**Background**

Drivers of large off-road model cars and builders of big model aircraft need a steering actuator that is both strong and quick. A specialist maker will sell it through dealers, who also fit replacement gears at the counter. The product is a standard-size brushless digital RC servo with one driven output and a horn. About 5,000 will be made a year.

**Goals**

- Stall torque of 3.19 N·m (the 32 kg·cm class) at 7.4 V, in peaks of up to half a second.
- Speed of 857°/s without load at 7.4 V, which is 60° in 0.07 s.
- 1.06 N·m sustained, drawing no more than 22 W. While it holds this torque, the case stays within 45 K of the surrounding air.
- 90° driven each way from neutral, with positive stops beyond.
- No more than 1° of free play at the horn.
- A horn with a lever of at least 20 mm for a push rod.
- A dealer can reach every gear with hand tools and without unsoldering anything.

**Constraints**

- Tray opening 41 × 21 mm. The servo goes in from above with its lead attached.
- Four mounting screws on 48.5 × 10.4 mm.
- Room for 30 mm below the tray's face and 22 mm above it, horn included.
- Output: the usual 25-tooth servo spline, 5.9 mm across, with an M3 thread in its end.
- Supply 6.0 to 7.4 V from the receiver, through a three-pole JR plug rated 3 A continuous. The command is a 1520 µs centre pulse at up to 330 Hz.
- At least 200 mm of free lead.
- No more than 90 g with horn and plug.
- Dust, splashes and vibration. No sealing grade is claimed, but the joints, the shaft and the lead's exit must be sealed.

The designer's answer:

**What the torque and speed leave open**

The output turns at 857/6 = 143 rpm. A four-pole motor 17.4 mm across and 18 mm long fits the tray's width. It runs free at 40,000 rpm on 7.4 V and gives 1.77 mN·m/A.

Speed caps the reduction at 40,000/143 = 280. Torque sets the floor. With the current held to 10 A and 76 % gear efficiency, 3.19/(0.0177 × 0.76) = 237. I choose 265:1. Stall then takes 3.19/(265 × 0.76 × 0.00177) = 9 A. Winding, lead and fuse drop 9 × 0.64 = 5.8 V, which leaves 1.6 V for the bridge.

A rod in the horn's one hole, 23.8 mm out, pulls 3.19/0.0238 = 134 N at stall. The bearings and the case take that as well as the last mesh's load.

**Four meshes on three axes**

Three meshes would need 6.4:1 each. With 10-tooth pinions at module 0.3, the finest hob to hand, each wheel has 64 teeth and is 19.8 mm across its tips. In a 20.5 mm body that leaves 0.35 mm of wall. Four meshes keep the three intermediate wheels under 14.6 mm: 10:47, 11:46, 11:45 and 10:33.

A pin for every gear, in one line, puts 8.6 + 8.6 + 8.6 + 11 = 36.8 mm between motor and output, before either has a radius. The tray allows 41 mm in all. So the train doubles back. Gears A and C share a middle pin, and gear B turns on a far pin straight above the motor.

Gear B could ride on a longer motor shaft, but its mesh with wheel C carries about 145 N, and the motor's small bearings would take it. Instead a tower on the case's deck covers the motor pinion and holds the far pin. Wheel B is a hollow drum that hangs over the tower with 0.3 mm of clearance. The tower is cut away on one side, so wheel A reaches the motor pinion through a window.

**Teeth, pins and play**

The last mesh carries 3.19 N·m at a working radius of 8.44 mm, or 378 N. It gets module 0.5 and a 4.5 mm face. The first three meshes use module 0.3, with faces of 0.9, 1.2 and 2.4 mm as the torque rises. At stall I estimate 2,400 MPa on the flanks of the last two meshes, so those gears, with pinion A and wheel B, are case-hardened 16MnCr5. Such flanks last at up to about 1,500 MPa. The sustained torque gives 2,400 × √(1.06/3.19) = 1,380 MPa, but how many stalls they stand has to be worked out. The motor pinion and wheel A, lightly loaded, are hardened 42CrMo4.

The middle pin takes both of gear C's tooth loads. Its lower end reacts about 225 N, and the last mesh lies 4.95 mm from that support. For a 2 mm pin, 225 × 4.95/0.785 = 1,400 MPa, under the roughly 2,000 MPa at which steel of 60 HRC yields. Repeated stalls still need a fatigue sum. A 1.5 mm pin would see over 3,000 MPa. The pin stands in two bronze bushes.

Each compound gear is a pinion whose teeth are turned down to stubs at one end and pressed into a broached wheel. Wheel and pinion can then each be hobbed freely, with no gap for the hob between them.

Backlash is smallest in the last mesh, where it counts fully at the horn. It is largest in the first, which also absorbs the error of the motor's seat. I estimate 0.85° at the output.

**An output shaft that also carries the sensor**

Wheel, shaft and spline are one piece. At the neck, between 5.2 mm outside and the 3 mm thread, stall gives 130 MPa in shear. A potentiometer under the deck reaches up through a hollow boss into a socket in the gear. It reads the output itself, so gear play stays inside the control loop.

Two 6 × 10 × 2.5 mm ball bearings sit 8.8 mm apart, one in the top cover and one under the wheel on the boss. The rod pulls 17.65 mm above the lower one, so it alone puts 134 × 17.65/8.8 = 269 N on the upper. Tooth load alone puts about 300 N on the lower. Each is past the static rating of about 220 N. The boss's shoulder has only 0.27 mm to wheel A, so a larger bore does not fit there. Where pull and tooth load add up, the lower one takes 300 + 134 × 8.85/8.8 = 435 N, about twice its rating.

The usual row of holes in the horn would add to this. A rod 14.5 mm out would pull 3.19/0.0145 = 220 N. The mesh lies 2.4 mm above the lower bearing and 6.4 mm below the upper, which could then take 220 × 17.65/8.8 + 300 × 2.4/6.4 = 554 N, or 2.5 times its rating. So the horn has a single hole, 23.8 mm out, and the upper bearing takes at most 269 + 300 × 2.4/6.4 = 382 N. Other makers' horns fit the spline too, so the instructions rule out a shorter lever.

Handbooks allow a slow ball bearing twice its rating at most, and only where it need not run quietly. That leaves nothing for knocks from the wheels. Both bearings must keep their 6 mm bore and grow to 13 mm outside, which brings the rating to about 440 N, just over the 435 N. The room this takes from the stop pin and the shaft seal has to be worked out, and stalls tested for dents in the races. At the sustained torque the loads are a third and lie inside the rating.

A 2 mm steel pin in the output wheel meets two blocks in the top cover, 10° beyond each end of travel. At stall it presses with 3.19/0.0059 = 541 N on 1.7 × 2 mm of aluminium, or 159 MPa, and 6061-T6 yields at about 275 MPa. A hit at full speed adds the rotor's energy, which must still be reckoned in.

**A case that is also the heat sink**

Holding 1.06 N·m takes 1.06/(265 × 0.00177) = 2.3 A and leaves 2.3² × 0.57 = 3 W in the winding. The case has about 61 cm² of surface. At 14 W/m²K it warms by 35 K if it spreads the heat. Copper 40 K warmer has 16 % more resistance, which makes it 41 K before the bridge and the controls add theirs. A moulded plastic case would hold the heat at the motor and give under the pins' loads. I use 6061-T6, with thermal compound round the motor and a soft pad from the bridge to the bottom cover.

At 5,000 a year I mill all three case pieces from bar. A die casting would still need its bearing and pin seats cut. The middle case's boss, pin seats and upper rebate come from one clamping, as do the top cover's seats and spigot. That keeps the gear centres true.

Each cover has a stepped spigot with an O-ring round it. Another ring seals the shaft, with 0.12 mm of squeeze. Thread locker seals under the screw heads.

**Lead, boards and current**

The lead has three 22 AWG cores. It leaves low at the output end through a rubber grommet whose flange tops out 6.15 mm above the floor. The diagonal from there to the opposite bottom corner is √(40.5² + 6.15²) = 40.96 mm, so at a thin tray edge the servo swings through the 41 mm opening lead first. A thick edge pinches the rubber flange on the way.

The main board lies over the bottom cover. The motor's phase pins solder straight into it, and a header joins the Hall board behind the rotor. Three thin wires rise to the potentiometer. A fuse lies on top of the board, beside the lead. Every pin and wire that passes through the main board is soldered from below. The controller cuts each pulse at 10 A and falls back to the plug's 3 A after 0.6 s.

**Bought parts and moulded ones**

Motor, potentiometer, bearings, pins, O-rings, screws, header, fuse and plug are bought. The horn is injection moulded in PA6-GF30 and the grommet pressed in NBR, since neither shape suits cutting. At stall the horn's 25 spline teeth, 0.275 × 3.4 mm each, bear 3.19/0.0028 = 1,140 N, or 49 MPa. Whether warm plastic holds that is to be tested.

**Building it and opening it again**

The middle pin is pressed into its bush, and the bush into the deck. The motor goes in from below and is screwed from above. Then come the potentiometer, the board with its lead, and the bottom cover. From above follow the far pin, gears A and B, the output gear, gear C and the top cover with six screws. The horn follows, with the output centred between its stops, and the plug goes on last.

A dealer takes off the horn and six screws, and gears A to C and the output gear lift out in reverse order. The motor pinion is bonded to the motor's shaft inside the tower, and the motor is soldered to the board, so those three are changed together. The phase pins and the Hall header must instead plug into sockets on the main board, so that motor and pinion come out from below as one spare. Sockets that bear 10 A cost height, which has to be worked out.

**Check against the brief**

- Stall torque: by the sum above the motor reaches 3.19 N·m at 9 A for 0.6 s, but the 76 % gear efficiency is to be measured. The ball bearings are then past their static rating, so the load path as a whole misses.
- Speed: to be tested. The motor needs 37,900 of its 40,000 rpm, which leaves 5 % for gear and seal drag.
- Sustained 1.06 N·m: to be tested. In motion it takes 3 A, which is all of the plug's rating and, at 7.4 V, all of the 22 W. The case's 41 K leaves only 4 K for the bridge and the controls. Their heat has to be worked out, and the rise tested too.
- Travel and stops: met, 90° driven and stops at 100° each way; the stops' strength at full speed isn't shown.
- Free play under 1°: to be tested; 0.85° is an estimate. The small pinions' bores are not honed after hardening, so they need 0.04 mm of play as made.
- Horn lever: met, 23.8 mm.
- Gear access: missed for the motor pinion, which stays on the soldered-in motor; met for all the other gears.
- Tray and mounting: screw pattern and room met; swinging the lead in past a thick tray edge is to be tested. The body is 40.5 × 20.5 mm, and the servo stands 25.5 mm below the tray's face and, with its horn, 19.1 mm above it.
- Spline, thread and plug: met, 25 teeth at 5.9 mm, M3 and a three-pole JR plug.
- Supply and command: to be tested with the firmware. Torque and speed fall at 6 V.
- Lead: met, more than 240 mm outside the case.
- Mass: not shown. It is specified at 71 g, but I expect nearer 78 g with horn and plug, and the lead adds about 4 g. The boards' components and the thermal compound come on top, so the whole must be weighed against the 90 g.
- Sealing: every named joint has a seal; splash and dust are to be tested.
- Vibration: to be tested. Thread locker and the horn screw's patch secure the screws.
- Volume: 5,000 a year suits the processes; not costed.

There is no brake, so the horn is held only under power. On a receiver pack without a fuse, a shorted bridge could set the lead alight, so the main board has its own slow 7 A fuse ahead of the bridge. It holds 14 A for at least 1 s, which lets the 10 A peaks of 0.6 s pass. At 21 A it opens within 3 s. A metre of 22 AWG core has 0.053 Ω and takes 1.12 J/K, so by then it has warmed by about 21² × 0.053 × 3/1.12 = 63 K. A dead short draws more and opens the fuse sooner. A fault of 3 to 7 A never opens it and overloads the plug, so the main board needs a cut-off switch ahead of the bridge, which isn't in the model yet. Faults between the plug's 3 A and 21 A are to be tested, and so is the fuse's life under repeated peaks. It can't guard the lead itself against a short from chafing, so the supply must still have a fuse.

**Overloaded bearings, a captive pinion and no cut-off switch**

The model that follows still has all three faults, without the larger bearings, the sockets and the cut-off switch named above. Each of them holds up the servo's release.

design.py (build123d, millimetres) builds the pieces and their assembly, and ends with product, the parts list, where each made piece names the folder of its shop programs. Its other words: bodies: what moves as one, the first standing still; joins: how the copies of a body hold; joints: a tree, each at 0 in the pose drawn; stops: copies that meet at the end of a range; couples: gears, screws, belts and cables; cables: drawn only; order: each copy with the way it comes from, and how far; show: about six seconds of the product at work; yearly: how many are made in a year; spec: the ratings, loads, sizes and flows of such a product; drives: what moves each axis; tools: tool points with their payload. Part 1 of 2:

FILE: design.py
"""Standard-size brushless digital servo, 32 kg cm at 7.4 V.

A brushless motor drives the output through four steel spur meshes (265:1) inside a three-piece milled case.
Z runs up the output shaft and X toward the cable end. Case pieces and the main board are drawn over the case's centre,
gears from the middle of their underside.
"""
from collections import namedtuple
from math import acos, asin, cos, degrees, pi, radians, sin, tan

from build123d import *


# ---- Case, outside
LENGTH, WIDTH, HEIGHT, CORNER_R = 40.5, 20.5, 36, 2
BOTTOM_SEAM, TOP_SEAM, SEAM_GAP = 2, 29.4, 0.05
TOP_CHAMFER, BOTTOM_CHAMFER, EDGE_BREAK, FINE_BREAK, LEAD_IN = 0.75, 0.3, 0.15, 0.1, 0.3
BOSS_D, BOSS_H = 13, 1
LUG_Z, LUG_T, LUG_SPAN, LUG_W, LUG_R, LUG_BLEND, LUG_ROOT_R = 25.5, 2.5, 54.5, 18.5, 2, 6, 0.5
MOUNT_X, MOUNT_Y, MOUNT_D, MOUNT_SLOT = 48.5, 10.4, 4.4, 2.8  # standard servo tray
GROOVES, GROOVE_Z, GROOVE_W, GROOVE_PITCH, GROOVE_DEPTH = 6, 6.6, 1.6, 3.1, 0.5
GROOVE_LONG_END, GROOVE_SHORT_END, GROOVE_RUNOUT_R = 4.6, 15, 4
GROOVE_RUNOUT = GROOVE_RUNOUT_R * sin(acos(1 - GROOVE_DEPTH / GROOVE_RUNOUT_R))

# ---- Case screws and their seats
SCREW_X, SCREW_Y, SIDE_X, SIDE_Y = 17.9, 7.9, 2.9, 8.1
CORNER_SCREWS = [(sx * SCREW_X, sy * SCREW_Y) for sx, sy in ((1, 1), (-1, 1), (-1, -1), (1, -1))]
SIDE_SCREWS = [(SIDE_X, SIDE_Y), (SIDE_X, -SIDE_Y)]
SEAT_X, SEAT_Y, SEAT_R, SIDE_SEAT_W = 16, 6, 2, 3.8
TOP_SEAT_Z, BOTTOM_SEAT_Z = 34.3, 1.3
M16, M2, M3 = 1.6, 2, 3
PITCH = {M16: 0.35, M2: 0.4, M3: 0.5}
CLEAR = {M16: 1.8, M2: 2.2, M3: 3.2}
TOP_SCREW_L, BOTTOM_SCREW_L, MOTOR_SCREW_L, POT_SCREW_L, HORN_SCREW_L = 10, 6, 4, 4, 6
CASE_THREAD_L, DRILL_PAST = 5.2, 1

# ---- Both case joints: a stepped spigot in a rebate, with an O-ring round its end
RIM, REBATE, PILOT_PLAY, PILOT_H, GLAND, SEAL_CORD = 0.5, 1, 0.03, 0.3, 0.38, 0.5
TOP_LEDGE, BOTTOM_LEDGE = TOP_SEAM - REBATE, BOTTOM_SEAM + REBATE

# ---- Axes
OUTPUT_X = 10
LAST_CENTRES, FIRST_CENTRES = 11, 8.6
MIDDLE_X = OUTPUT_X - LAST_CENTRES
MOTOR_X = MIDDLE_X - FIRST_CENTRES  # the far pin stands over the motor
TRAVEL, POSE = 90, 12
OVERTRAVEL = 10  # from each end of the driven range to its stop; braking from full speed takes 3

# ---- Teeth: module, number, profile shift, face width, thinning for backlash. The shifts of each pair close its mesh at its centres.
BACKLASH, MIDDLE_BACKLASH, FIRST_BACKLASH = 0.01, 0.03, 0.05  # the last mesh is closest; the first also takes up the place of the motor's seat
Gear = namedtuple("Gear", "module teeth shift face thinning", defaults=[BACKLASH])
PRESSURE_ANGLE = 20
MOTOR_PINION, WHEEL_A = Gear(0.3, 10, 0.4, 2), Gear(0.3, 47, -0.23, 0.9, FIRST_BACKLASH)  # the finest hob is module 0.3
PINION_A, WHEEL_B = Gear(0.3, 11, 0.45, 2.6), Gear(0.3, 46, -0.28, 1.2, MIDDLE_BACKLASH)
PINION_B, WHEEL_C = Gear(0.3, 11, 0.45, 5.15), Gear(0.3, 45, 0.27, 2.4, MIDDLE_BACKLASH)
PINION_C, OUTPUT_WHEEL = Gear(0.5, 10, 0.4, 7.35), Gear(0.5, 33, 0.14, 4.5)
SPLINE_TEETH, SPLINE_D, SPLINE_ROOT_D, SPLINE_LAND, SPLINE_L = 25, 5.9, 5.35, 0.1, 3.4  # 25T servo spline with V teeth
NECK_D, HORN_PRESS = 5.2, 0.03  # chip room behind the spline; the horn is a snug push on it
PRESS, PIN_FIT, RUN = 0.02, 0.01, 0.03
GEAR_PLAY = RUN + PRESS / 2  # a pinion's bore closes when its wheel is pressed on, and still runs free

# ---- Gear train; each pinion's teeth are turned down to stubs that key into its wheel
DECK_Z, DECK_T, FLOAT, GEAR_END_FLOAT = 23, 1.6, 0.05, 0.15
MIDDLE_PIN_D, MIDDLE_PIN_L, FAR_PIN_D, FAR_PIN_L, FAR_PIN_Z = 2, 13.8, 1.5, 9.8, 25.4
Bush = namedtuple("Bush", "bore length flange_d")
BUSH_D, BUSH_FLANGE_T = 3.5, 0.3
PIN_BUSH, COVER_BUSH = Bush(MIDDLE_PIN_D - PIN_FIT, 1.5, 4.5), Bush(MIDDLE_PIN_D + PIN_FIT, 1.6, 5)  # the bought pin is pressed into one and slides into the other
STUB_A, STUB_B, STUB_C, STUB_C_L, KEY_H = 3.7, 3.7, 5.6, 2.55, 0.3
DRUM_D, DRUM_BORE, DRUM_H, DRUM_WEB, DRUM_THRUST = 10, 8.2, 5.9, 1.9, 0.1
TOWER_D, TOWER_TOP, TOWER_CUT_R, TOWER_BORE, TOWER_BORE_TOP = 7.6, TOP_LEDGE, 7.45, 4.2, 24.9
MOTOR_PINION_Z, MOTOR_FLAT = 22.6, 0.6  # the flat's distance from the motor's axis
GEAR_A_Z = DECK_Z + BUSH_FLANGE_T
GEAR_C_Z = GEAR_A_Z + PINION_A.face + FLOAT
WHEEL_C_Z = GEAR_C_Z + PINION_C.face - STUB_C_L
WHEEL_B_Z = TOWER_TOP + DRUM_THRUST + DRUM_WEB - DRUM_H
CEILING_Z = GEAR_A_Z + PINION_A.face + PINION_C.face + GEAR_END_FLOAT + BUSH_FLANGE_T
WELL_R, OUTPUT_WELL_R, SIDE_BOSS_R, WELL_FILLET = 8.5, 9, 1.4, 1.6

# ---- Output shaft, bearings and stops
BEARING_BORE, BEARING_D, BEARING_W, INNER_RING_D, OUTER_RING_BORE = 6, 10, 2.5, 6.9, 8.9  # MR106
BALLS, BALL_D, BEARING_FIT = 9, 1.2, 0.01
OUTPUT_Z, UPPER_BEARING_Z, OUTPUT_END_FLOAT, JOURNAL_TOP, SPLINE_TOP = 24.6, 33.4, 0.1, 37, 41.2
SKIRT_D, SKIRT_L, BOSS_TOP = 12, 1.4, 27  # the lower bearing lies in a skirt under the output wheel, on a boss of the deck
SHOULDER_D, SHOULDER_ROOT_R, RELIEF_DEPTH, SHAFT_THREAD_L = 6.9, 0.5, 0.2, 5.8
SHAFT_SEAL_CORD, SHAFT_GLAND_D, SHAFT_GLAND_H, SHAFT_HOLE = 0.6, 6.95, 0.75, 6.2
GLAND_LEAD_ANGLE, GLAND_LEAD_L, GLAND_EDGE_R = 20, 0.35, 0.1  # the shaft seal's lead-in, at the angle of ISO 3601-2
GLAND_MOUTH_D = SHAFT_GLAND_D + 2 * GLAND_LEAD_L * tan(radians(GLAND_LEAD_ANGLE))
STOP_R, STOP_D, STOP_L, STOP_HOLE_D, STOP_HOLE_L, STOP_PLAY = 5.9, 2, 5, 2.05, 2.8, 0.03
STOP_BLOCK_Z, BEARING_PASS_R, WHEEL_C_ROOM_R, COVER_FILLET = 30.8, 5.4, 7.4, 1.1
ROOF_Z, ROOF_R, PIN_BOSS_R, COVER_BUSH_HOLE_L = 35, 7.2, 2.7, 1.7
OUTPUT_WHEEL_TOP = SKIRT_L + OUTPUT_WHEEL.face  # over the skirt's end
SHOULDER_TOP, BEARING_TOP = UPPER_BEARING_Z - OUTPUT_END_FLOAT, UPPER_BEARING_Z + BEARING_W
COVER_PIN_HOLE_L = FAR_PIN_Z + FAR_PIN_L + GEAR_END_FLOAT - CEILING_Z

# ---- Motor, sensor and boards
MOTOR_D, MOTOR_L, MOTOR_SHAFT_D, MOTOR_PILOT_D, MOTOR_PILOT_H, MOTOR_SCREW_R = 17.4, 18, 1.5, 6, 0.7, 5.8
MOTOR_BELL, MOTOR_RECESS_D, MOTOR_RECESS_L, MAGNET_D, MAGNET_L, AIR_GAP = 3, 15, 3.6, 8, 10, 0.3
MOTOR_Z = DECK_Z - DECK_T  # its front face
MOTOR_SCREWS = [(MOTOR_X, MOTOR_SCREW_R), (MOTOR_X, -MOTOR_SCREW_R)]
MOTOR_OHMS, LEAD_OHMS = 0.57, 0.055  # between two phases; both supply cores with their contacts
PHASE_PIN_D, PHASE_HOLE, PHASE_R, PHASE_STEP = 0.9, 1.1, 6.3, 42
PHASE_PINS = [(PHASE_R * cos(radians(a)), PHASE_R * sin(radians(a))) for a in (PHASE_STEP, 0, -PHASE_STEP)]
HEADER_X, HEADER_PITCH, HEADER_PIN, HEADER_HOLE, HEADER_W, HEADER_H = -6, 1.27, 0.4, 0.65, 2.1, 1.5
HEADER_PINS = [(HEADER_X, k * HEADER_PITCH) for k in (2, 1, 0, -1, -2)]
BAY_R, BAY_START, BAY_TOP, BAY_FILLET, BUSH_LOBE_X = 8.6, -2.5, 18.7, 3.2, -2.2
BOARD_SEAT_Y, BOARD_ROOM_TOP, RIB_X, RIB_R = 7.2, 4.5, 6.5, 1.4  # the board lies against two ribs and the two cusps beside the motor
POT_W, POT_H, POT_PILOT_D, POT_PILOT_H, POT_SHAFT_D, POT_FLATS, POT_SHAFT_TOP = 11, 3.7, 5, 1.1, 4, 2.6, 29.4
POT_EAR_R, POT_EAR_ANGLE, POT_EAR_W, POT_DISC_D, POT_LUG_X, POT_LUG_L, POT_LUG_PITCH = 8.2, 150, 4.2, 8.5, 3.5, 2, 2.2
POT_EAR = (POT_EAR_R * cos(radians(POT_EAR_ANGLE)), POT_EAR_R * sin(radians(POT_EAR_ANGLE)))
POT_SCREW = (OUTPUT_X + POT_EAR[0], POT_EAR[1])
POT_Z = MOTOR_Z - POT_H
SOCKET_L, SOCKET_W, SOCKET_R, POCKET_PLAY = 4.8, POT_FLATS - 2 * PRESS, 0.8, 0.1  # the flats push in without play
FLOOR_T, BOARD_T, BOARD_R, HALL_BOARD_D, PIN_END = 0.9, 0.8, 8.2, 16.2, 0.5  # pins stand this far out of a board for their solder
PAD_X, PAD_W, PAD_L, PAD_T, PAD_R = 1, 4, 12, 1.5, 1  # a soft gap pad under the high side of the bridge, between the board's seats
BOARD_Z, HALL_Z = BOTTOM_LEDGE - BOARD_T, BOTTOM_LEDGE + HEADER_H
LEAD_HOLE, LEAD_HOLE_X, LEAD_HOLE_PITCH = 1.2, 5.5, 2.2
POT_HOLE, POT_HOLE_X, POT_HOLE_Y, POT_HOLE_PITCH = 0.5, 13.7, 5.4, 1.3
LEAD_HOLES = [(LEAD_HOLE_X, side * LEAD_HOLE_PITCH) for side in (1, 0, -1)]
POT_HOLES = [(POT_HOLE_X - k * POT_HOLE_PITCH, POT_HOLE_Y) for k in (-1, 0, 1)]
FUSE_X, FUSE_Y, FUSE_L, FUSE_W, FUSE_OHMS = 10.5, -5, 6.1, 2.7, 0.015  # on the main board, beside the lead's arch

# ---- Horn
HORN_TOP, HORN_STEP, HORN_T, HORN_HEAD_R, HORN_TIP_R, HORN_REACH, HORN_STEP_AT = 44.6, 1.1, 2.3, 6.7, 3.8, 27.9, 8.5
HORN_HOLE_X, HORN_HOLE_D = 23.8, 1.5  # one hole only: a shorter lever would overload the upper bearing further
HORN_HUB_D, HORN_HUB_L, HORN_RECESS_D, HORN_RECESS_DEPTH, HORN_MOUTH_D = 9.4, 3.6, 6.3, 2.4, 8.4
HORN_EDGE_R, HORN_ROOT_R, HORN_SLOPE, DRAFT = 0.2, 0.6, 38, 1
HORN_NEUTRAL = -90  # square to the case

# ---- Lead, grommet and plug
CORE_D, LEAD_Z, SNOUT_END, SNOUT_W, SNOUT_H, SNOUT_R = 1.4, 4.4, 25.3, 5.9, 2.9, 1.4
FLANGE_W, FLANGE_Z, FLANGE_TOP, FLANGE_T = 8.6, 1.8, 6.15, 1.4  # low enough to swing into a 41 x 21 tray
NOTCH_W, NOTCH_TOP, LIP_W, LIP_TOP, LIP_X = 5.9, 5.7, 7.4, 6.7, 17
LEAD_BEND_R, LEAD_RISE = 4.6, 49  # the lead arches from the grommet into its holes in the board
NECK_SQUEEZE = 0.2  # on each side of the grommet's neck
PLUG_PITCH, PLUG_L, PLUG_NOSE_L, PLUG_W, PLUG_NOSE_W, PLUG_T, PLUG_NOSE_T = 2.54, 15, 9.6, 7.9, 7.4, 2.8, 2.5  # JR servo plug
CONTACT_W, CONTACT_L, CONTACT_X, WINDOW_X, WINDOW_L, TONGUE_W, PLUG_KEY = 1.7, 12.5, 1, 4, 1.9, 1.5, 0.5
PLUG_AT, PLUG_ANGLE = (-35.6, -0.3, PLUG_T / 2), 56

BASE = (Align.CENTER, Align.CENTER, Align.MIN)


# ---------------------------------------------------------------- outlines
def level(z):
    return Plane.XY.offset(z)


def upside_down(x, y, z):
    return Location((x, y, z), (180, 0, 0))


def body_outline(inset=0):
    with BuildSketch(mode=Mode.PRIVATE) as outline:
        RectangleRounded(LENGTH - 2 * inset, WIDTH - 2 * inset, CORNER_R - inset)
    return outline.sketch


def stadium(radius, left=MOTOR_X, right=OUTPUT_X):
    with BuildSketch(mode=Mode.PRIVATE) as outline:
        with Locations(((left + right) / 2, 0)):
            SlotCenterToCenter(right - left, 2 * radius)
    return outline.sketch


def lug_outline():
    """Both lugs, blended into the body's corners, before their holes."""
    with BuildSketch(mode=Mode.PRIVATE) as outline:
        add(body_outline())
        RectangleRounded(LUG_SPAN, LUG_W, LUG_R)
        fillet([v for v in outline.vertices() if abs(abs(v.Y) - LUG_W / 2) < 0.01 and abs(v.X) < LENGTH / 2], LUG_BLEND)
    return outline.sketch


def mounting_outline():
    """The lugs with their four holes, each open to the lug's end."""
    with BuildSketch(mode=Mode.PRIVATE) as outline:
        add(lug_outline())
        with GridLocations(MOUNT_X, MOUNT_Y, 2, 2):
            Circle(MOUNT_D / 2, mode=Mode.SUBTRACT)
        with GridLocations(LUG_SPAN, MOUNT_Y, 2, 2):
            Rectangle(LUG_SPAN - MOUNT_X, MOUNT_SLOT, mode=Mode.SUBTRACT)
    return outline.sketch


def seated_outline(side_seats):
    """What stands of a cover's face between its screw seats."""
    with BuildSketch(mode=Mode.PRIVATE) as outline:
        Rectangle(LENGTH, WIDTH)
        with GridLocations(2 * SEAT_X + WIDTH, 2 * SEAT_Y + WIDTH, 2, 2):
            RectangleRounded(WIDTH, WIDTH, SEAT_R, mode=Mode.SUBTRACT)
        if side_seats:
            with Locations([(x, 1.5 * y) for x, y in SIDE_SCREWS]):
                SlotCenterToCenter(SIDE_Y, SIDE_SEAT_W, rotation=90, mode=Mode.SUBTRACT)
    return outline.sketch


def groove_outline():
    """The grooves round both ends. Each runs out in an arc, far along one side and soon on the other."""
    centre_y = WIDTH / 2 - GROOVE_DEPTH + GROOVE_RUNOUT_R
    long_x, short_x = GROOVE_LONG_END + GROOVE_RUNOUT, GROOVE_SHORT_END + GROOVE_RUNOUT
    with BuildSketch(mode=Mode.PRIVATE) as outline:
        with PolarLocations(0, 2):
            Polygon((long_x, -centre_y), (LENGTH, -centre_y), (LENGTH, centre_y), (short_x, centre_y), (short_x, 0), (long_x, 0), align=None)
            with Locations((long_x, -centre_y), (short_x, centre_y)):
                Circle(GROOVE_RUNOUT_R)
        add(body_outline(GROOVE_DEPTH), mode=Mode.SUBTRACT)
    return outline.sketch


def well_outline():
    """The gear well, the same in the middle case and the top cover."""
    with BuildSketch(mode=Mode.PRIVATE) as outline:
        add(stadium(WELL_R))
        with Locations((OUTPUT_X, 0)):
            Circle(OUTPUT_WELL_R)
        with Locations(SIDE_SCREWS):
            Circle(SIDE_BOSS_R, mode=Mode.SUBTRACT)
        fillet([v for v in outline.vertices() if abs(abs(v.Y) - WELL_R) < 0.01 and abs(v.X - SIDE_X) < SIDE_BOSS_R], WELL_FILLET)
    return outline.sketch


def tower_outline():
    """The tower over the motor pinion, cut away for wheel A."""
    with BuildSketch(mode=Mode.PRIVATE) as outline:
        with Locations((MOTOR_X, 0)):
            Circle(TOWER_D / 2)
        with Locations((MIDDLE_X, 0)):
            Circle(TOWER_CUT_R, mode=Mode.SUBTRACT)
    return outline.sketch


def motor_pocket_outline():
    """The motor's pocket, with a lobe under the middle pin's bush."""
    with BuildSketch(mode=Mode.PRIVATE) as outline:
        with Locations((MOTOR_X, 0)):
            Circle(MOTOR_D / 2 + POCKET_PLAY)
        with Locations((BUSH_LOBE_X, 0)):
            Circle(BAY_FILLET)
    return outline.sketch


def pot_pocket_outline():
    with BuildSketch(mode=Mode.PRIVATE) as outline:
        with Locations((OUTPUT_X, 0)):
            RectangleRounded(POT_W + 2 * POCKET_PLAY, POT_W + 2 * POCKET_PLAY, BAY_FILLET)
    return outline.sketch


def bay_outline():
    """The wiring bay, with a rib on each side that seats the board."""
    with BuildSketch(mode=Mode.PRIVATE) as outline:
        add(stadium(BAY_R))
        split(bisect_by=Plane.YZ.offset(BAY_START))
        fillet(outline.vertices().group_by(Axis.X)[0], BAY_FILLET)
        with Locations((RIB_X, 0)), GridLocations(1, 2 * (BOARD_SEAT_Y + RIB_R), 1, 2):
            Circle(RIB_R, mode=Mode.SUBTRACT)
        fillet([v for v in outline.vertices() if abs(abs(v.X - RIB_X) - RIB_R) < 0.01], BAY_FILLET)
    return outline.sketch


def stop_track_outline():
    """Room for the stop pin, the upper bearing and wheel C. The two blocks that are left are the stops, each with a cup that fits the pin."""
    track_d, end = 2 * OUTPUT_WELL_R - COVER_FILLET, TRAVEL + OVERTRAVEL
    with BuildSketch(mode=Mode.PRIVATE) as track:
        with BuildLine():
            ThreePointArc([polar(track_d, angle) for angle in (-end, 0, end)])
            Polyline(polar(track_d, end), (0, 0), polar(track_d, -end))
        make_face()
        fillet(track.vertices().group_by(Axis.X)[0], COVER_FILLET)
        with Locations([polar(2 * STOP_R, angle) for angle in (-end, end)]):
            Circle(STOP_D / 2 + STOP_PLAY)
        Circle(BEARING_PASS_R)
    with BuildSketch(mode=Mode.PRIVATE) as outline:
        with Locations((OUTPUT_X, 0)):
            add(track.sketch)
        add(stadium(WHEEL_C_ROOM_R, right=MIDDLE_X))
    return outline.sketch


def roof_outline():
    """The recess that lightens the top cover, round the two pin bosses."""
    with BuildSketch(mode=Mode.PRIVATE) as outline:
        add(stadium(ROOF_R, right=MIDDLE_X))
        split(bisect_by=Plane.YZ.offset(MIDDLE_X), keep=Keep.BOTTOM)
        with Locations((MIDDLE_X, 0)):
            Circle(PIN_BOSS_R, mode=Mode.SUBTRACT)
        fillet([v for v in outline.vertices() if abs(v.X - MIDDLE_X) < 0.01], COVER_FILLET)
        with Locations((MOTOR_X, 0)):
            Circle(PIN_BOSS_R, mode=Mode.SUBTRACT)
    return outline.sketch


def gland_section():
    """Half of the shaft seal's gland, from the bearing's shoulder upward. Both edges of its lead-in are rounded."""
    lead_in = [(GLAND_MOUTH_D / 2, 0), (SHAFT_GLAND_D / 2, GLAND_LEAD_L)]
    with BuildSketch(mode=Mode.PRIVATE) as section:
        Polygon((0, -FLOAT), (OUTER_RING_BORE / 2, -FLOAT), (OUTER_RING_BORE / 2, 0), *lead_in, (SHAFT_GLAND_D / 2, SHAFT_GLAND_H), (0, SHAFT_GLAND_H), align=None)
        fillet([section.vertices().sort_by_distance(corner)[0] for corner in lead_in], GLAND_EDGE_R)
    return section.sketch


def horn_outline(inset=0):
    """Head and tip, joined by their common tangents."""
    tip_x = HORN_REACH - HORN_TIP_R
    side = Vector(0, 1).rotate(Axis.Z, -degrees(asin((HORN_HEAD_R - HORN_TIP_R) / tip_x)))
    head, tip = side * (HORN_HEAD_R - inset), Vector(tip_x, 0) + side * (HORN_TIP_R - inset)
    with BuildSketch(mode=Mode.PRIVATE) as outline:
        with BuildLine():
            ThreePointArc(head, (inset - HORN_HEAD_R, 0), (head.X, -head.Y))
            Line((head.X, -head.Y), (tip.X, -tip.Y))
            ThreePointArc((tip.X, -tip.Y), (HORN_REACH - inset, 0), tip)
            Line(tip, head)
        make_face()
    return outline.sketch


# ---------------------------------------------------------------- teeth
def tip_d(gear):
    return gear.module * (gear.teeth + 2 + 2 * gear.shift)


def root_d(gear):
    return gear.module * (gear.teeth - 2.5 + 2 * gear.shift)


def base_d(gear):
    return gear.module * gear.teeth * cos(radians(PRESSURE_ANGLE))


def half_tooth(gear, d):
    """Half the angle that an involute tooth spans at diameter d."""
    pressure, there = radians(PRESSURE_ANGLE), acos(min(1, base_d(gear) / d))
    on_pitch = (pi / 2 + 2 * gear.shift * tan(pressure) - gear.thinning / gear.module) / gear.teeth
    return degrees(on_pitch + tan(pressure) - pressure - tan(there) + there)


def polar(d, angle):
    return d / 2 * cos(radians(angle)), d / 2 * sin(radians(angle))


def gear_outline(gear):
    """Involute teeth, one of them on +X."""
    inner, outer, step = root_d(gear), tip_d(gear), 360 / gear.teeth
    start = max(inner, base_d(gear))
    flank = [(d, half_tooth(gear, d)) for d in (start, (start + outer) / 2, outer)]
    foot, top = flank[0][1], flank[-1][1]
    with BuildSketch(mode=Mode.PRIVATE) as outline:
        with BuildLine():
            for at in (k * step for k in range(gear.teeth)):
                for side in (-1, 1):
                    ThreePointArc([polar(d, at + side * half) for d, half in flank])
                    if start > inner:
                        Line(polar(inner, at + side * foot), polar(start, at + side * foot))
                ThreePointArc(polar(outer, at - top), polar(outer, at), polar(outer, at + top))
                ThreePointArc(polar(inner, at + foot), polar(inner, at + step / 2), polar(inner, at + step - foot))
        make_face()
    return outline.sketch


def spline_corners(tight=0):
    """The V teeth of the 25T spline, four corners to a flute; a crest lies on +X."""
    outer, inner, step = SPLINE_D - tight, SPLINE_ROOT_D - tight, 360 / SPLINE_TEETH
    crest, root = degrees(SPLINE_LAND / SPLINE_D), degrees(SPLINE_LAND / SPLINE_ROOT_D)
    flute = [(outer, crest), (inner, step / 2 - root), (inner, step / 2 + root), (outer, step - crest)]
    return [polar(d, k * step + angle) for k in range(SPLINE_TEETH) for d, angle in flute]


def flatted_outline(play=0):
    """The end of the motor's shaft, with its flat toward +X."""
    with BuildSketch(mode=Mode.PRIVATE) as outline:
        Circle((MOTOR_SHAFT_D + play) / 2)
        split(bisect_by=Plane.YZ.offset(MOTOR_FLAT + play / 2), keep=Keep.BOTTOM)
    return outline.sketch


def keyed_bore(pinion, stub):
    """Corners of a wheel's broached bore: it is tight on the pinion's stubs and has a key in each gap."""
    outer, inner = stub - PRESS, stub - 2 * KEY_H
    top, foot = (half_tooth(pinion._replace(thinning=-RUN), d) for d in (outer, inner))
    notch = [(inner, -foot), (outer, -top), (outer, 0), (outer, top), (inner, foot)]
    return [polar(d, k * 360 / pinion.teeth + angle) for k in range(pinion.teeth) for d, angle in notch]


def meshed(gear, angle, mate, toward):
    """The angle at which a mate, lying toward 0 or 180 degrees from the gear, meshes with it."""
    return (toward + 180 + (180 - gear.teeth * (angle - toward)) / mate.teeth) % (360 / mate.teeth)


# ---------------------------------------------------------------- case
def lug_edge_breaks():
    """What the broken edges take off the top of both lugs, as far as their blends into the body."""
    with BuildPart(mode=Mode.PRIVATE) as lugs:
        with BuildSketch(level(LUG_Z)):
            add(mounting_outline())
        extrude(amount=LUG_T)
        chamfer(lugs.edges().group_by(Axis.Z)[-1], FINE_BREAK)
    with BuildPart(mode=Mode.PRIVATE) as breaks:
        with BuildSketch(level(LUG_Z + LUG_T)):
            Rectangle(LUG_SPAN + LUG_R, WIDTH + LUG_R)
            Rectangle(LENGTH + 2 * LUG_ROOT_R, WIDTH + LUG_R, mode=Mode.SUBTRACT)
        extrude(amount=-LUG_T / 2)
        add(lugs.part, mode=Mode.SUBTRACT)
    return breaks.part


def make_middle_case():
    with BuildPart() as case:
        # The body and a plate for the lugs, blended at their root, then trimmed to the lugs' outline
        with BuildSketch(level(BOTTOM_SEAM)):
            add(body_outline())
        extrude(amount=TOP_SEAM - BOTTOM_SEAM)
        with Locations(level(LUG_Z)):
            Box(LUG_SPAN + LUG_R, WIDTH + LUG_R, LUG_T, align=BASE)
        fillet([edge for face in case.faces().filter_by(Plane.XY) for wire in face.inner_wires() for edge in wire.edges()], LUG_ROOT_R)
        with BuildSketch():
            add(mounting_outline())
        extrude(amount=HEIGHT, mode=Mode.INTERSECT)
        # Broken edges round the top of the lugs and the top rim
        add(lug_edge_breaks(), mode=Mode.SUBTRACT)
        chamfer(case.faces().sort_by(Axis.Z)[-1].edges(), FINE_BREAK)
        # Cooling grooves
        with BuildSketch(*[level(GROOVE_Z + k * GROOVE_PITCH) for k in range(GROOVES)]):
            add(groove_outline())
        extrude(amount=GROOVE_W, mode=Mode.SUBTRACT)
        # Rebates for the covers' spigots
        with BuildSketch(level(BOTTOM_SEAM), level(TOP_LEDGE)):
            add(body_outline(RIM))
        extrude(amount=REBATE, mode=Mode.SUBTRACT)
        for rim in (0, -1):
            chamfer(case.faces().sort_by(Axis.Z)[rim].inner_wires()[0].edges(), EDGE_BREAK)
        # Gear well with the motor tower and the boss for the lower bearing
        with BuildSketch(level(DECK_Z)):
            add(well_outline())
        extrude(amount=TOP_LEDGE - DECK_Z, mode=Mode.SUBTRACT)
        with BuildSketch(level(DECK_Z)):
            add(tower_outline())
        extrude(amount=TOWER_TOP - DECK_Z)
        with Locations((OUTPUT_X, 0, DECK_Z)):
            Cylinder(SHOULDER_D / 2, OUTPUT_Z - DECK_Z, align=BASE)
            Cylinder((BEARING_BORE - BEARING_FIT) / 2, BOSS_TOP - DECK_Z, align=BASE)
        chamfer(case.edges(Select.LAST).sort_by(Axis.Z)[-1], LEAD_IN)
        # Rooms for the board, the wiring, the motor and the potentiometer
        for outline, top in ((stadium(BOARD_SEAT_Y), BOARD_ROOM_TOP), (bay_outline(), BAY_TOP), (motor_pocket_outline(), MOTOR_Z), (pot_pocket_outline(), MOTOR_Z)):
            with BuildSketch(level(BOTTOM_LEDGE)):
                add(outline)
            extrude(amount=top - BOTTOM_LEDGE, mode=Mode.SUBTRACT)
        with Locations((MOTOR_X, 0, MOTOR_Z)):
            Cylinder((MOTOR_PILOT_D + RUN) / 2, MOTOR_PILOT_H + POCKET_PLAY, align=BASE, mode=Mode.SUBTRACT)
            Cylinder(TOWER_BORE / 2, TOWER_BORE_TOP - MOTOR_Z, align=BASE, mode=Mode.SUBTRACT)
        with Locations((OUTPUT_X, 0, MOTOR_Z)):
            Cylinder((POT_PILOT_D + POCKET_PLAY) / 2, POT_PILOT_H + POCKET_PLAY, align=BASE, mode=Mode.SUBTRACT)
            Cylinder(POT_SHAFT_D / 2 + POCKET_PLAY, BOSS_TOP - MOTOR_Z, align=BASE, mode=Mode.SUBTRACT)
        # Notch for the grommet
        with Locations((LENGTH / 2, 0, BOTTOM_SEAM)):
            Box(2 * (LENGTH / 2 - LIP_X), NOTCH_W, NOTCH_TOP - BOTTOM_SEAM, align=BASE, mode=Mode.SUBTRACT)
        # Seats of the gear pins, and screw holes
        with Locations((MIDDLE_X, 0, DECK_Z)):
            CounterSinkHole(BUSH_D / 2, BUSH_D / 2 + LEAD_IN, DECK_T, 90)
        with Locations((MOTOR_X, 0, TOWER_TOP)):
            CounterSinkHole(FAR_PIN_D / 2, FAR_PIN_D / 2 + EDGE_BREAK, TOWER_TOP - FAR_PIN_Z, 90)
        with Locations(level(DECK_Z)):
            with Locations(MOTOR_SCREWS):
                Hole(CLEAR[M16] / 2, DECK_T)
            with Locations(POT_SCREW):
                Hole(M2 / 2, DECK_Z - BAY_TOP)
        for size, places, z, way in ((M2, CORNER_SCREWS, TOP_LEDGE, -1), (M16, SIDE_SCREWS, TOP_LEDGE, -1), (M2, CORNER_SCREWS, BOTTOM_LEDGE, 1)):
            for d, depth in ((size, CASE_THREAD_L), (size - PITCH[size], CASE_THREAD_L + DRILL_PAST)):
                with BuildSketch(level(z)), Locations(places):
                    Circle(d / 2)
                extrude(amount=way * depth, mode=Mode.SUBTRACT)
    return case.part


def make_top_cover():
    with BuildPart() as cover:
        # The face between the screw seats, chamfered all round
        with BuildSketch(level(TOP_SEAT_Z)):
            add(seated_outline(side_seats=True))
        extrude(amount=HEIGHT - TOP_SEAT_Z)
        chamfer(cover.edges().group_by(Axis.Z)[-1], TOP_CHAMFER)
        with BuildSketch(level(TOP_SEAT_Z)):
            add(body_outline())
        extrude(amount=TOP_SEAM + SEAM_GAP - TOP_SEAT_Z)
        with Locations((OUTPUT_X, 0, HEIGHT)):
            Cone(BOSS_D / 2, BOSS_D / 2 - BOSS_H, BOSS_H, align=BASE)
        # Spigot: pilot and seal land
        for inset, end in ((RIM + PILOT_PLAY, TOP_SEAM - PILOT_H), (RIM + GLAND, TOP_LEDGE)):
            with BuildSketch(level(end)):
                add(body_outline(inset))
            extrude(amount=TOP_SEAM + SEAM_GAP - end)
        # Gear pocket, stop track and roof recess
        for outline, top in ((well_outline(), STOP_BLOCK_Z), (stop_track_outline(), CEILING_Z), (roof_outline(), ROOF_Z)):
            with BuildSketch(level(TOP_LEDGE)):
                add(outline)
            extrude(amount=top - TOP_LEDGE, mode=Mode.SUBTRACT)
        # Bearing seat, shaft hole and pin seats
        with Locations((OUTPUT_X, 0, CEILING_Z)):
            seat = BEARING_TOP - CEILING_Z
            for d, depth in ((BEARING_D - BEARING_FIT, seat), (SHAFT_HOLE, HEIGHT)):
                Cylinder(d / 2, depth, align=BASE, mode=Mode.SUBTRACT)
            Cone(BEARING_D / 2 + LEAD_IN, BEARING_D / 2 - LEAD_IN, 2 * LEAD_IN, align=BASE, mode=Mode.SUBTRACT)
        for x, d, depth, lead_in in ((MIDDLE_X, BUSH_D, COVER_BUSH_HOLE_L, EDGE_BREAK), (MOTOR_X, FAR_PIN_D, COVER_PIN_HOLE_L, LEAD_IN)):
            with Locations((x, 0, CEILING_Z)):
                Cylinder(d / 2, depth, align=BASE, mode=Mode.SUBTRACT)
                Cone(d / 2 + lead_in, d / 2 - lead_in, 2 * lead_in, align=BASE, mode=Mode.SUBTRACT)
        # The shaft seal's gland; the mouth of its lead-in takes the unsqueezed ring and clears the bearing's inner ring
        with BuildSketch(Plane.XZ.shift_origin((OUTPUT_X, 0, BEARING_TOP))):
            add(gland_section())
        revolve(axis=Axis((OUTPUT_X, 0, 0), (0, 0, 1)), mode=Mode.SUBTRACT)
        with Locations(level(TOP_SEAT_Z)):
            for size, places in ((M2, CORNER_SCREWS), (M16, SIDE_SCREWS)):
                with Locations(places):
                    Hole(CLEAR[size] / 2, TOP_SEAT_Z - TOP_LEDGE)
    return cover.part


def make_bottom_cover():
    with BuildPart() as cover:
        with BuildSketch():
            add(seated_outline(side_seats=False))
        extrude(amount=BOTTOM_SEAT_Z)
        chamfer(cover.edges().group_by(Axis.Z)[0], BOTTOM_CHAMFER)
        # Flange, then the spigot's pilot and seal land
        for inset, top in ((0, BOTTOM_SEAM - SEAM_GAP), (RIM + PILOT_PLAY, BOTTOM_SEAM + PILOT_H), (RIM + GLAND, BOTTOM_LEDGE)):
            with BuildSketch(level(BOTTOM_SEAT_Z)):
                add(body_outline(inset))
            extrude(amount=top - BOTTOM_SEAT_Z)
        # Tray for the board, its solder joints and the pad
        with BuildSketch(level(FLOOR_T)):
            add(stadium(WELL_R))
        extrude(amount=BOTTOM_LEDGE, mode=Mode.SUBTRACT)
        with Locations(CORNER_SCREWS):
            Hole(CLEAR[M2] / 2)
    return cover.part


# ---------------------------------------------------------------- gears
def stub_pinion(gear, pin_d, stub, stub_l, stub_up=False):
    """One end is turned down to stubs with a lead-in; the bore's lead-in is underneath, where the pin enters."""
    # A bore this small can't be ground or honed here, so it is broached to size before its thin case
    bore, (end, way) = pin_d + GEAR_PLAY, (gear.face, -1) if stub_up else (0, 1)
    with BuildPart(mode=Mode.PRIVATE) as pinion:
        extrude(gear_outline(gear), amount=gear.face)
        with Locations(upside_down(0, 0, 0)):
            CounterSinkHole(bore / 2, bore / 2 + FINE_BREAK, gear.face, 90)
        turned_off = [(stub / 2 - EDGE_BREAK, 0), (stub / 2, EDGE_BREAK), (stub / 2, stub_l), (tip_d(gear), stub_l), (tip_d(gear), 0)]
        with BuildSketch(Plane.XZ):
            Polygon([(r, end + way * z) for r, z in turned_off[::-way]], align=None)
        revolve(axis=Axis.Z, mode=Mode.SUBTRACT)
    return pinion.part


def keyed_mouth(stub):
    """The countersink that centres a pinion's stubs on a wheel's keys; its wide end lies on z = 0."""
    depth = KEY_H + 2 * FINE_BREAK
    return Cone(stub / 2 + FINE_BREAK, stub / 2 + FINE_BREAK - depth, depth, align=BASE, mode=Mode.PRIVATE)


def flat_wheel(gear, pinion, stub, mouth_up):
    mouth = keyed_mouth(stub)
    with BuildPart(mode=Mode.PRIVATE) as wheel:
        with BuildSketch():
            add(gear_outline(gear))
            Polygon(*keyed_bore(pinion, stub), align=None, mode=Mode.SUBTRACT)
        extrude(amount=gear.face)
        with Locations(upside_down(0, 0, gear.face) if mouth_up else Location()):
            add(mouth, mode=Mode.SUBTRACT)
    return wheel.part


def make_motor_pinion():
    # A hardened bore this small can't be ground for a press fit, so a flat carries the torque
    with BuildPart() as pinion:
        with BuildSketch():
            add(gear_outline(MOTOR_PINION))
            add(flatted_outline(FLOAT), mode=Mode.SUBTRACT)
        extrude(amount=MOTOR_PINION.face)
    return pinion.part


def make_pinion_a():
    return stub_pinion(PINION_A, MIDDLE_PIN_D, STUB_A, WHEEL_A.face)


def make_wheel_a():
    return flat_wheel(WHEEL_A, PINION_A, STUB_A, mouth_up=True)


def make_pinion_b():
    return stub_pinion(PINION_B, FAR_PIN_D, STUB_B, DRUM_THRUST + DRUM_WEB)


def make_wheel_b():
    """A toothed rim on a hollow drum, which hangs over the motor tower."""
    mouth = keyed_mouth(STUB_B)
    with BuildPart() as wheel:
        extrude(gear_outline(WHEEL_B), amount=WHEEL_B.face)
        Cylinder(DRUM_D / 2, DRUM_H, align=BASE)
        chamfer(wheel.edges().sort_by(Axis.Z)[-1], LEAD_IN)
        Cylinder(DRUM_BORE / 2, DRUM_H - DRUM_WEB, align=BASE, mode=Mode.SUBTRACT)
        with BuildSketch():
            Polygon(*keyed_bore(PINION_B, STUB_B), align=None)
        extrude(amount=DRUM_H, mode=Mode.SUBTRACT)
        with Locations(upside_down(0, 0, DRUM_H)):
            add(mouth, mode=Mode.SUBTRACT)
    return wheel.part


def make_pinion_c():
    return stub_pinion(PINION_C, MIDDLE_PIN_D, STUB_C, STUB_C_L, stub_up=True)


def make_wheel_c():
    return flat_wheel(WHEEL_C, PINION_C, STUB_C, mouth_up=False)


def make_output_gear():
    top, relief = SPLINE_TOP - OUTPUT_Z, BEARING_W + RELIEF_DEPTH
    with BuildPart() as gear:
        with BuildSketch(level(SKIRT_L)):
            add(gear_outline(OUTPUT_WHEEL))
        extrude(amount=OUTPUT_WHEEL.face)
        Cylinder(SKIRT_D / 2, SKIRT_L, align=BASE)
        # Shoulder, the journal for bearing and seal, neck and 25T spline; the spline passes freely through both
        Cylinder(SHOULDER_D / 2, SHOULDER_TOP - OUTPUT_Z, align=BASE)
        fillet(gear.faces().filter_by(Plane.XY).sort_by(Axis.Z)[-2].inner_wires()[0].edges(), SHOULDER_ROOT_R)
        Cylinder((BEARING_BORE - BEARING_FIT) / 2, JOURNAL_TOP - OUTPUT_Z, align=BASE)
        chamfer(gear.edges().sort_by(Axis.Z)[-1], LEAD_IN)
        Cylinder(NECK_D / 2, top - SPLINE_L, align=BASE)
        with BuildSketch(level(top)):
            Polygon(*spline_corners(), align=None)
        extrude(amount=-SPLINE_L)
        with BuildSketch(Plane.XZ):
            Polygon((SPLINE_D / 2 - LEAD_IN, top), (SPLINE_D / 2 + LEAD_IN, top - 2 * LEAD_IN), (SPLINE_D / 2 + LEAD_IN, top), align=None)
        revolve(axis=Axis.Z, mode=Mode.SUBTRACT)
        with Locations(level(top)):
            CounterSinkHole(M3 / 2, M3 / 2 + EDGE_BREAK, SHAFT_THREAD_L, 90)
            Hole((M3 - PITCH[M3]) / 2, SHAFT_THREAD_L + DRILL_PAST)
        # Seat of the lower bearing, relieved over its inner ring
        Cylinder((BEARING_D - BEARING_FIT) / 2, BEARING_W, align=BASE, mode=Mode.SUBTRACT)
        Cylinder(OUTER_RING_BORE / 2, relief, align=BASE, mode=Mode.SUBTRACT)
        Cone(BEARING_D / 2 + LEAD_IN, BEARING_D / 2 - LEAD_IN, 2 * LEAD_IN, align=BASE, mode=Mode.SUBTRACT)
        # Socket for the potentiometer's flats, and the stop pin's hole, which ends above the bearing
        with BuildSketch():
            RectangleRounded(SOCKET_L, SOCKET_W, SOCKET_R)
        extrude(amount=POT_SHAFT_TOP + RELIEF_DEPTH - OUTPUT_Z, mode=Mode.SUBTRACT)
        chamfer(gear.edges(Select.LAST).filter_by_position(Axis.Z, relief - FLOAT, relief + FLOAT), LEAD_IN)
        with Locations((STOP_R, 0, OUTPUT_WHEEL_TOP)):
            CounterSinkHole(STOP_HOLE_D / 2, STOP_HOLE_D / 2 + FINE_BREAK, STOP_HOLE_L, 90)
    return gear.part


def flanged_bush(sizes):
    """z = 0 is the face of the flange that seats on the case."""
    with BuildPart(mode=Mode.PRIVATE) as bush:
        Cylinder(sizes.flange_d / 2, BUSH_FLANGE_T, align=BASE)
        with Locations((0, 0, -sizes.length)):
            Cylinder((BUSH_D + PRESS) / 2, sizes.length, align=BASE)
        chamfer(bush.edges().sort_by(Axis.Z)[0], EDGE_BREAK)
        with Locations(level(BUSH_FLANGE_T)):
            CounterSinkHole(sizes.bore / 2, sizes.bore / 2 + FINE_BREAK, BUSH_FLANGE_T + sizes.length, 90)
    return bush.part


def make_pin_bush():
    return flanged_bush(PIN_BUSH)


def make_cover_bush():
    return flanged_bush(COVER_BUSH)


# ---------------------------------------------------------------- horn, grommet, pad and boards
def make_horn():
    """The arm lies along +X, with its underside on z = 0, where the spline ends."""
    top = HORN_T + HORN_STEP
    with BuildPart() as horn:
        extrude(horn_outline(), amount=HORN_T, taper=DRAFT)
        fillet(horn.edges().group_by(Axis.Z)[-1], HORN_EDGE_R)
        # Raised head: the arm's outline as far as the step, sloped all round
        with BuildSketch(level(HORN_T)):
            add(horn_outline(HORN_EDGE_R + FLOAT))
            split(bisect_by=Plane.YZ.offset(HORN_STEP_AT), keep=Keep.BOTTOM)
        extrude(amount=HORN_STEP, taper=HORN_SLOPE)
        with BuildSketch():
            Circle(HORN_HUB_D / 2)
        extrude(amount=-HORN_HUB_L, taper=DRAFT)
        fillet(horn.faces().filter_by(Plane.XY).sort_by(Axis.Z)[1].inner_wires()[0].edges(), HORN_ROOT_R)
        # Socket for the 25T spline, with a lead-in
        with BuildSketch():
            Polygon(*spline_corners(HORN_PRESS), rotation=-HORN_NEUTRAL, align=None)
        extrude(amount=-HORN_HUB_L, mode=Mode.SUBTRACT)
        with Locations((0, 0, -HORN_HUB_L)):
            Cone(SPLINE_D / 2 + LEAD_IN, SPLINE_D / 2 - LEAD_IN, 2 * LEAD_IN, align=BASE, mode=Mode.SUBTRACT)
        with Locations(level(top)):
            CounterSinkHole(HORN_RECESS_D / 2, HORN_MOUTH_D / 2, HORN_RECESS_DEPTH, 90)
            fillet(horn.edges(Select.LAST).sort_by(Axis.Z)[0], HORN_EDGE_R)
            Hole(CLEAR[M3] / 2)
            with Locations((HORN_HOLE_X, 0)):
                Hole(HORN_HOLE_D / 2)
    return horn.part


def make_grommet():
    """Drawn in place and unsqueezed: snout and flange outside, a neck that the notch and the bottom cover close on the lead, and a lip inside."""
    wall, neck_w, neck_top = Plane.YZ.offset(LENGTH / 2), NOTCH_W + 2 * NECK_SQUEEZE, NOTCH_TOP + NECK_SQUEEZE
    tray_end = OUTPUT_X + WELL_R - POCKET_PLAY
    with BuildPart() as grommet:
        with BuildSketch(level(BOTTOM_LEDGE)):
            with Locations((LIP_X, 0)):
                Rectangle(LENGTH, LIP_W, align=(Align.MIN, Align.CENTER))
            add(stadium(WELL_R - POCKET_PLAY), mode=Mode.INTERSECT)
        extrude(amount=LIP_TOP - BOTTOM_LEDGE)
        with Locations((LENGTH / 2, 0, neck_top)):
            for start, low in ((LIP_X, BOTTOM_LEDGE), (tray_end, BOTTOM_LEDGE - NECK_SQUEEZE), (LENGTH / 2 - RIM, BOTTOM_SEAM - NECK_SQUEEZE)):
                Box(LENGTH / 2 - start, neck_w, neck_top - low, align=(Align.MAX, Align.CENTER, Align.MAX))
        with BuildSketch(wall), Locations((0, FLANGE_Z)):
            RectangleRounded(FLANGE_W, FLANGE_TOP - FLANGE_Z, RIM, align=(Align.CENTER, Align.MIN))
        extrude(amount=FLANGE_T)
        fillet(grommet.edges().group_by(Axis.X)[-1], FINE_BREAK)
        with BuildSketch(wall.offset(FLANGE_T)), Locations((0, LEAD_Z)):
            RectangleRounded(SNOUT_W, SNOUT_H, SNOUT_R)
        extrude(amount=SNOUT_END - LENGTH / 2 - FLANGE_T)
        fillet(grommet.edges(Select.LAST).group_by(Axis.X)[0], EDGE_BREAK)
        fillet(grommet.edges().group_by(Axis.X)[-1], LEAD_IN)
        with BuildSketch(Plane.YZ.offset(LIP_X)), Locations((0, LEAD_Z)):
            SlotOverall(3 * CORE_D, CORE_D)
        extrude(amount=SNOUT_END - LIP_X, mode=Mode.SUBTRACT)
    return grommet.part


def make_pad():
    """Drawn unsqueezed; the board presses it by 13 %, about 6 N at 40 Shore 00."""
    with BuildPart() as pad:
        with BuildSketch():
            RectangleRounded(PAD_W, PAD_L, PAD_R)
        extrude(amount=PAD_T)
    return pad.part


def board(outline, motor_x, *wire_holes):
    """A bare board with the holes for the motor's phase pins, the Hall header and any wires."""
    with BuildPart(mode=Mode.PRIVATE) as plate:
        extrude(outline, amount=BOARD_T)
        with Locations((motor_x, 0)):
            for d, places in ((PHASE_HOLE, PHASE_PINS), (HEADER_HOLE, HEADER_PINS)):
                with Locations(places):
                    Hole(d / 2)
        for d, places in wire_holes:
            with Locations(places):
                Hole(d / 2)
    return plate.part


def make_main_board():
    return board(stadium(BOARD_R), MOTOR_X, (LEAD_HOLE, LEAD_HOLES), (POT_HOLE, POT_HOLES))

def make_hall_board():
    with BuildSketch() as disc:
        Circle(HALL_BOARD_D / 2)
    return board(disc.sketch, 0)


# ---------------------------------------------------------------- bought parts
def make_motor_stator():
    """Can, winding and end bells; the front face lies on z = 0."""
    with BuildPart() as stator:
        with Locations((0, 0, -MOTOR_L)):
            Cylinder(MOTOR_D / 2, MOTOR_L, align=BASE)
            chamfer(stator.edges().sort_by(Axis.Z)[-1], LEAD_IN)
            Cylinder(HALL_BOARD_D / 2 + POCKET_PLAY, HALL_Z + BOARD_T - MOTOR_Z + MOTOR_L, align=BASE, mode=Mode.SUBTRACT)
            Cylinder(MOTOR_RECESS_D / 2, MOTOR_RECESS_L, align=BASE, mode=Mode.SUBTRACT)
        Cylinder(MOTOR_PILOT_D / 2, MOTOR_PILOT_H, align=BASE)
        chamfer(stator.edges().sort_by(Axis.Z)[-1], EDGE_BREAK)
        with Locations((0, 0, -MOTOR_BELL - MAGNET_L / 2)):
            Cylinder(MAGNET_D / 2 + AIR_GAP, MAGNET_L + 2 * FLOAT, mode=Mode.SUBTRACT)
        Hole((MOTOR_SHAFT_D + RUN) / 2)
        with PolarLocations(MOTOR_SCREW_R, 2, start_angle=90):
            Cylinder(M16 / 2, MOTOR_BELL + 0.2, align=(Align.CENTER, Align.CENTER, Align.MAX), mode=Mode.SUBTRACT)
        with BuildSketch(level(BOARD_Z - PIN_END - MOTOR_Z)), Locations(PHASE_PINS):
            Circle(PHASE_PIN_D / 2)
        extrude(amount=MOTOR_Z - MOTOR_L + MOTOR_RECESS_L - BOARD_Z + PIN_END)
    return stator.part


def make_motor_rotor():
    with BuildPart() as rotor:
        with BuildSketch(level(MOTOR_RECESS_L - MOTOR_L)):
            Circle(MOTOR_SHAFT_D / 2)
        extrude(amount=MOTOR_PINION_Z + MOTOR_PINION.face - MOTOR_Z + MOTOR_L - MOTOR_RECESS_L)
        chamfer(rotor.edges().sort_by(Axis.Z)[-1], EDGE_BREAK)
        with Locations((MOTOR_FLAT, 0, MOTOR_PINION_Z - MOTOR_Z)):
            Box(MOTOR_SHAFT_D, MOTOR_SHAFT_D, MOTOR_PINION.face, align=(Align.MIN, Align.CENTER, Align.MIN), mode=Mode.SUBTRACT)
        with Locations((0, 0, -MOTOR_BELL - MAGNET_L / 2)):
            Cylinder(MAGNET_D / 2, MAGNET_L)
    return rotor.part


def make_hall_header():
    """Its body spaces the two boards; z = 0 is the underside of the Hall board."""
    with BuildPart() as header:
        with Locations((HEADER_X, 0, -HEADER_H)):
            Box(HEADER_W, len(HEADER_PINS) * HEADER_PITCH, HEADER_H, align=BASE)
        with Locations(level(-HEADER_H / 2)), Locations(HEADER_PINS):
            Box(HEADER_PIN, HEADER_PIN, HEADER_H + 2 * (BOARD_T + PIN_END))
    return header.part


def make_fuse():
    """The only part of the main board's circuit that is drawn; z = 0 is its soldered side."""
    with BuildPart() as fuse:
        Box(FUSE_L, FUSE_W, FUSE_W, align=BASE)
        chamfer(fuse.edges().filter_by(Axis.X), FINE_BREAK)
    return fuse.part


def make_potentiometer_body():
    with BuildPart() as pot:
        with BuildSketch():
            RectangleRounded(POT_W, POT_W, BAY_FILLET - POCKET_PLAY)
        extrude(amount=POT_H)
        chamfer(pot.edges().group_by(Axis.Z)[-1], LEAD_IN)
        Cylinder(POT_PILOT_D / 2, POT_H + POT_PILOT_H, align=BASE)
        with BuildSketch():
            SlotCenterPoint((POT_EAR[0] / 2, POT_EAR[1] / 2), POT_EAR, POT_EAR_W)
            with Locations(POT_EAR):
                Circle(CLEAR[M2] / 2, mode=Mode.SUBTRACT)
        extrude(amount=BAY_TOP - POT_Z)
        with Locations((POT_LUG_X, 0, -POT_LUG_L)), GridLocations(1, POT_LUG_PITCH, 1, 3):
            Box(0.3, 1, POT_LUG_L, align=BASE)
        with Locations((0, 0, POT_H / 3)):
            Cylinder(POT_DISC_D / 2 + POCKET_PLAY, POT_H / 3 + FLOAT, align=BASE, mode=Mode.SUBTRACT)
            Cylinder((POT_SHAFT_D + RUN) / 2, POT_H, align=BASE, mode=Mode.SUBTRACT)
    return pot.part


def make_potentiometer_shaft():
    """Wiper disc and shaft with two flats; z = 0 is the body's underside."""
    with BuildPart() as shaft:
        with Locations((0, 0, POT_H / 3)):
            Cylinder(POT_DISC_D / 2, POT_H / 3, align=BASE)
            Cylinder(POT_SHAFT_D / 2, POT_SHAFT_TOP - POT_Z - POT_H / 3, align=BASE)
        with Locations((0, 0, BOSS_TOP - POT_Z)), GridLocations(1, POT_FLATS + POT_SHAFT_D, 1, 2):
            Box(POT_SHAFT_D, POT_SHAFT_D, POT_SHAFT_D, align=BASE, mode=Mode.SUBTRACT)
        chamfer(shaft.edges().group_by(Axis.Z)[-1], LEAD_IN)
    return shaft.part


def make_bearing_inner():
    with BuildPart() as ring:
        Cylinder(INNER_RING_D / 2, BEARING_W, align=BASE)
        Hole(BEARING_BORE / 2)
        with Locations((0, 0, BEARING_W / 2)):
            Torus((INNER_RING_D + OUTER_RING_BORE) / 4, BALL_D / 2 + BEARING_FIT, mode=Mode.SUBTRACT)
    return ring.part


def make_bearing_outer():
    """The outer ring with balls and cage."""
    track = (INNER_RING_D + OUTER_RING_BORE) / 4
    with BuildPart() as ring:
        Cylinder(BEARING_D / 2, BEARING_W, align=BASE)
        chamfer(ring.edges().filter_by(GeomType.CIRCLE), EDGE_BREAK)
        Hole(OUTER_RING_BORE / 2)
        with Locations((0, 0, BEARING_W / 2)), PolarLocations(track, BALLS, start_angle=180 / BALLS):
            Sphere(BALL_D / 2)
        with BuildSketch(level(BEARING_W / 2)):
            Circle(track + BALL_D / 4)
            Circle(track - BALL_D / 4, mode=Mode.SUBTRACT)
        extrude(amount=EDGE_BREAK, both=True)
    return ring.part


def dowel(d, length):
    with BuildPart(mode=Mode.PRIVATE) as pin:
        Cylinder(d / 2, length, align=BASE)
        chamfer(pin.edges().filter_by(GeomType.CIRCLE), d / 10)
    return pin.part


def make_middle_pin():
    return dowel(MIDDLE_PIN_D, MIDDLE_PIN_L)


def make_far_pin():
    return dowel(FAR_PIN_D, FAR_PIN_L)


def make_stop_pin():
    return dowel(STOP_D, STOP_L)


def screw(d, length, head_d, head_h, rim_h, top_d, key=None, lobes=None):
    """A head that rounds off from its rim to a flat top, with a hexagon socket, a six-lobed one or else a cross recess."""
    with BuildPart(mode=Mode.PRIVATE) as part:
        with BuildSketch(Plane.XZ):
            with BuildLine():
                Polyline((top_d / 2, head_h), (0, head_h), (0, -length), (0.38 * d, -length), (d / 2, 0.12 * d - length), (d / 2, 0), (head_d / 2, 0), (head_d / 2, rim_h))
                SagittaArc((top_d / 2, head_h), (head_d / 2, rim_h), (head_h - rim_h) / 6)
            make_face()
        revolve(axis=Axis.Z)
        with BuildSketch(level(head_h)):
            if key:
                RegularPolygon(key / 2, 6, major_radius=False)
            elif lobes:
                Circle(lobes / 2)
                with PolarLocations(0.55 * lobes, 6):
                    Circle(0.19 * lobes, mode=Mode.SUBTRACT)
            else:
                Rectangle(d, d / 4)
                Rectangle(d / 4, d)
        extrude(amount=-0.6 * head_h, mode=Mode.SUBTRACT)
    return part.part


def make_corner_screw():
    return screw(M2, TOP_SCREW_L, 3.5, 1.3, 0.55, 2, key=1.3)


def make_bottom_screw():
    return screw(M2, BOTTOM_SCREW_L, 3.5, 1.3, 0.85, 2.6)


def make_side_screw():
    return screw(M16, TOP_SCREW_L, 3, 1.6, 1.44, 2.7, key=1.5)


def make_horn_screw():
    return screw(M3, HORN_SCREW_L, 5.6, 2.4, 1.5, 3.4, lobes=2.8)


def make_motor_screw():
    return screw(M16, MOTOR_SCREW_L, 3.2, 1.3, 0.55, 2)


def make_sensor_screw():
    return screw(M2, POT_SCREW_L, 4, 1.6, 0.7, 2.4)


def make_case_seal():
    """An O-ring as it lies round a cover's spigot."""
    with BuildPart() as seal:
        path = body_outline(RIM + GLAND / 2).wire()
        with BuildSketch(Plane(path @ 0, z_dir=path % 0)):
            Circle(SEAL_CORD / 2)
        sweep(path=path)
    return seal.part


def make_shaft_seal():
    with BuildPart() as seal:
        Torus((BEARING_BORE + SHAFT_GLAND_D) / 4, SHAFT_SEAL_CORD / 2)
    return seal.part


def make_plug_housing():
    """The mouth lies on x = 0, and the lead enters at the far end."""
    with BuildPart() as plug:
        # The nose, keyed by two bevels underneath, and the grip
        with BuildSketch(Plane.YZ) as nose:
            Rectangle(PLUG_NOSE_W, PLUG_NOSE_T)
            chamfer(nose.vertices().group_by(Axis.Y)[0], PLUG_KEY)
            fillet(nose.vertices().group_by(Axis.Y)[-1], EDGE_BREAK)
        extrude(amount=PLUG_NOSE_L)
        with BuildSketch(Plane.YZ.offset(PLUG_NOSE_L)):
            RectangleRounded(PLUG_W, PLUG_T, EDGE_BREAK)
        extrude(amount=PLUG_L - PLUG_NOSE_L)
        with GridLocations(1, PLUG_PITCH, 1, 3):
            # Pin hole and contact chamber
            Box(2 * CONTACT_X, 1.2, 1.2, mode=Mode.SUBTRACT)
            with Locations((CONTACT_X, 0)):
                Box(PLUG_L, CONTACT_W, CONTACT_W, align=(Align.MIN, Align.CENTER, Align.CENTER), mode=Mode.SUBTRACT)
        # Windows, each with its latch tongue
        with BuildSketch(level(CONTACT_W / 2)), GridLocations(1, PLUG_PITCH, 1, 3):
            with Locations((WINDOW_X, 0)):
                Rectangle(PLUG_NOSE_L - WINDOW_X, TONGUE_W + RIM, align=(Align.MIN, Align.CENTER))
            with Locations((WINDOW_X + WINDOW_L, 0)):
                Rectangle(PLUG_NOSE_L, TONGUE_W, align=(Align.MIN, Align.CENTER), mode=Mode.SUBTRACT)
        extrude(amount=PLUG_T, mode=Mode.SUBTRACT)
    return plug.part


def make_plug_contact():
    """A box socket for a 0.64 square pin, with its latch nose and crimp barrel."""
    along = (Align.MIN, Align.CENTER, Align.CENTER)
    with BuildPart() as contact:
        Box(CONTACT_L, CONTACT_W, CONTACT_W, align=along)
        with Locations((WINDOW_X - CONTACT_X + LEAD_IN, 0, CONTACT_W / 2)):
            Box(WINDOW_L - LEAD_IN, TONGUE_W, 2 * EDGE_BREAK, align=along)
        Box(CONTACT_L / 2, 0.64, 0.64, align=along, mode=Mode.SUBTRACT)
        with BuildSketch(Plane.YZ.offset(CONTACT_L)):
            Circle(CORE_D / 2)
        extrude(amount=-CONTACT_L / 3, mode=Mode.SUBTRACT)
    return contact.part
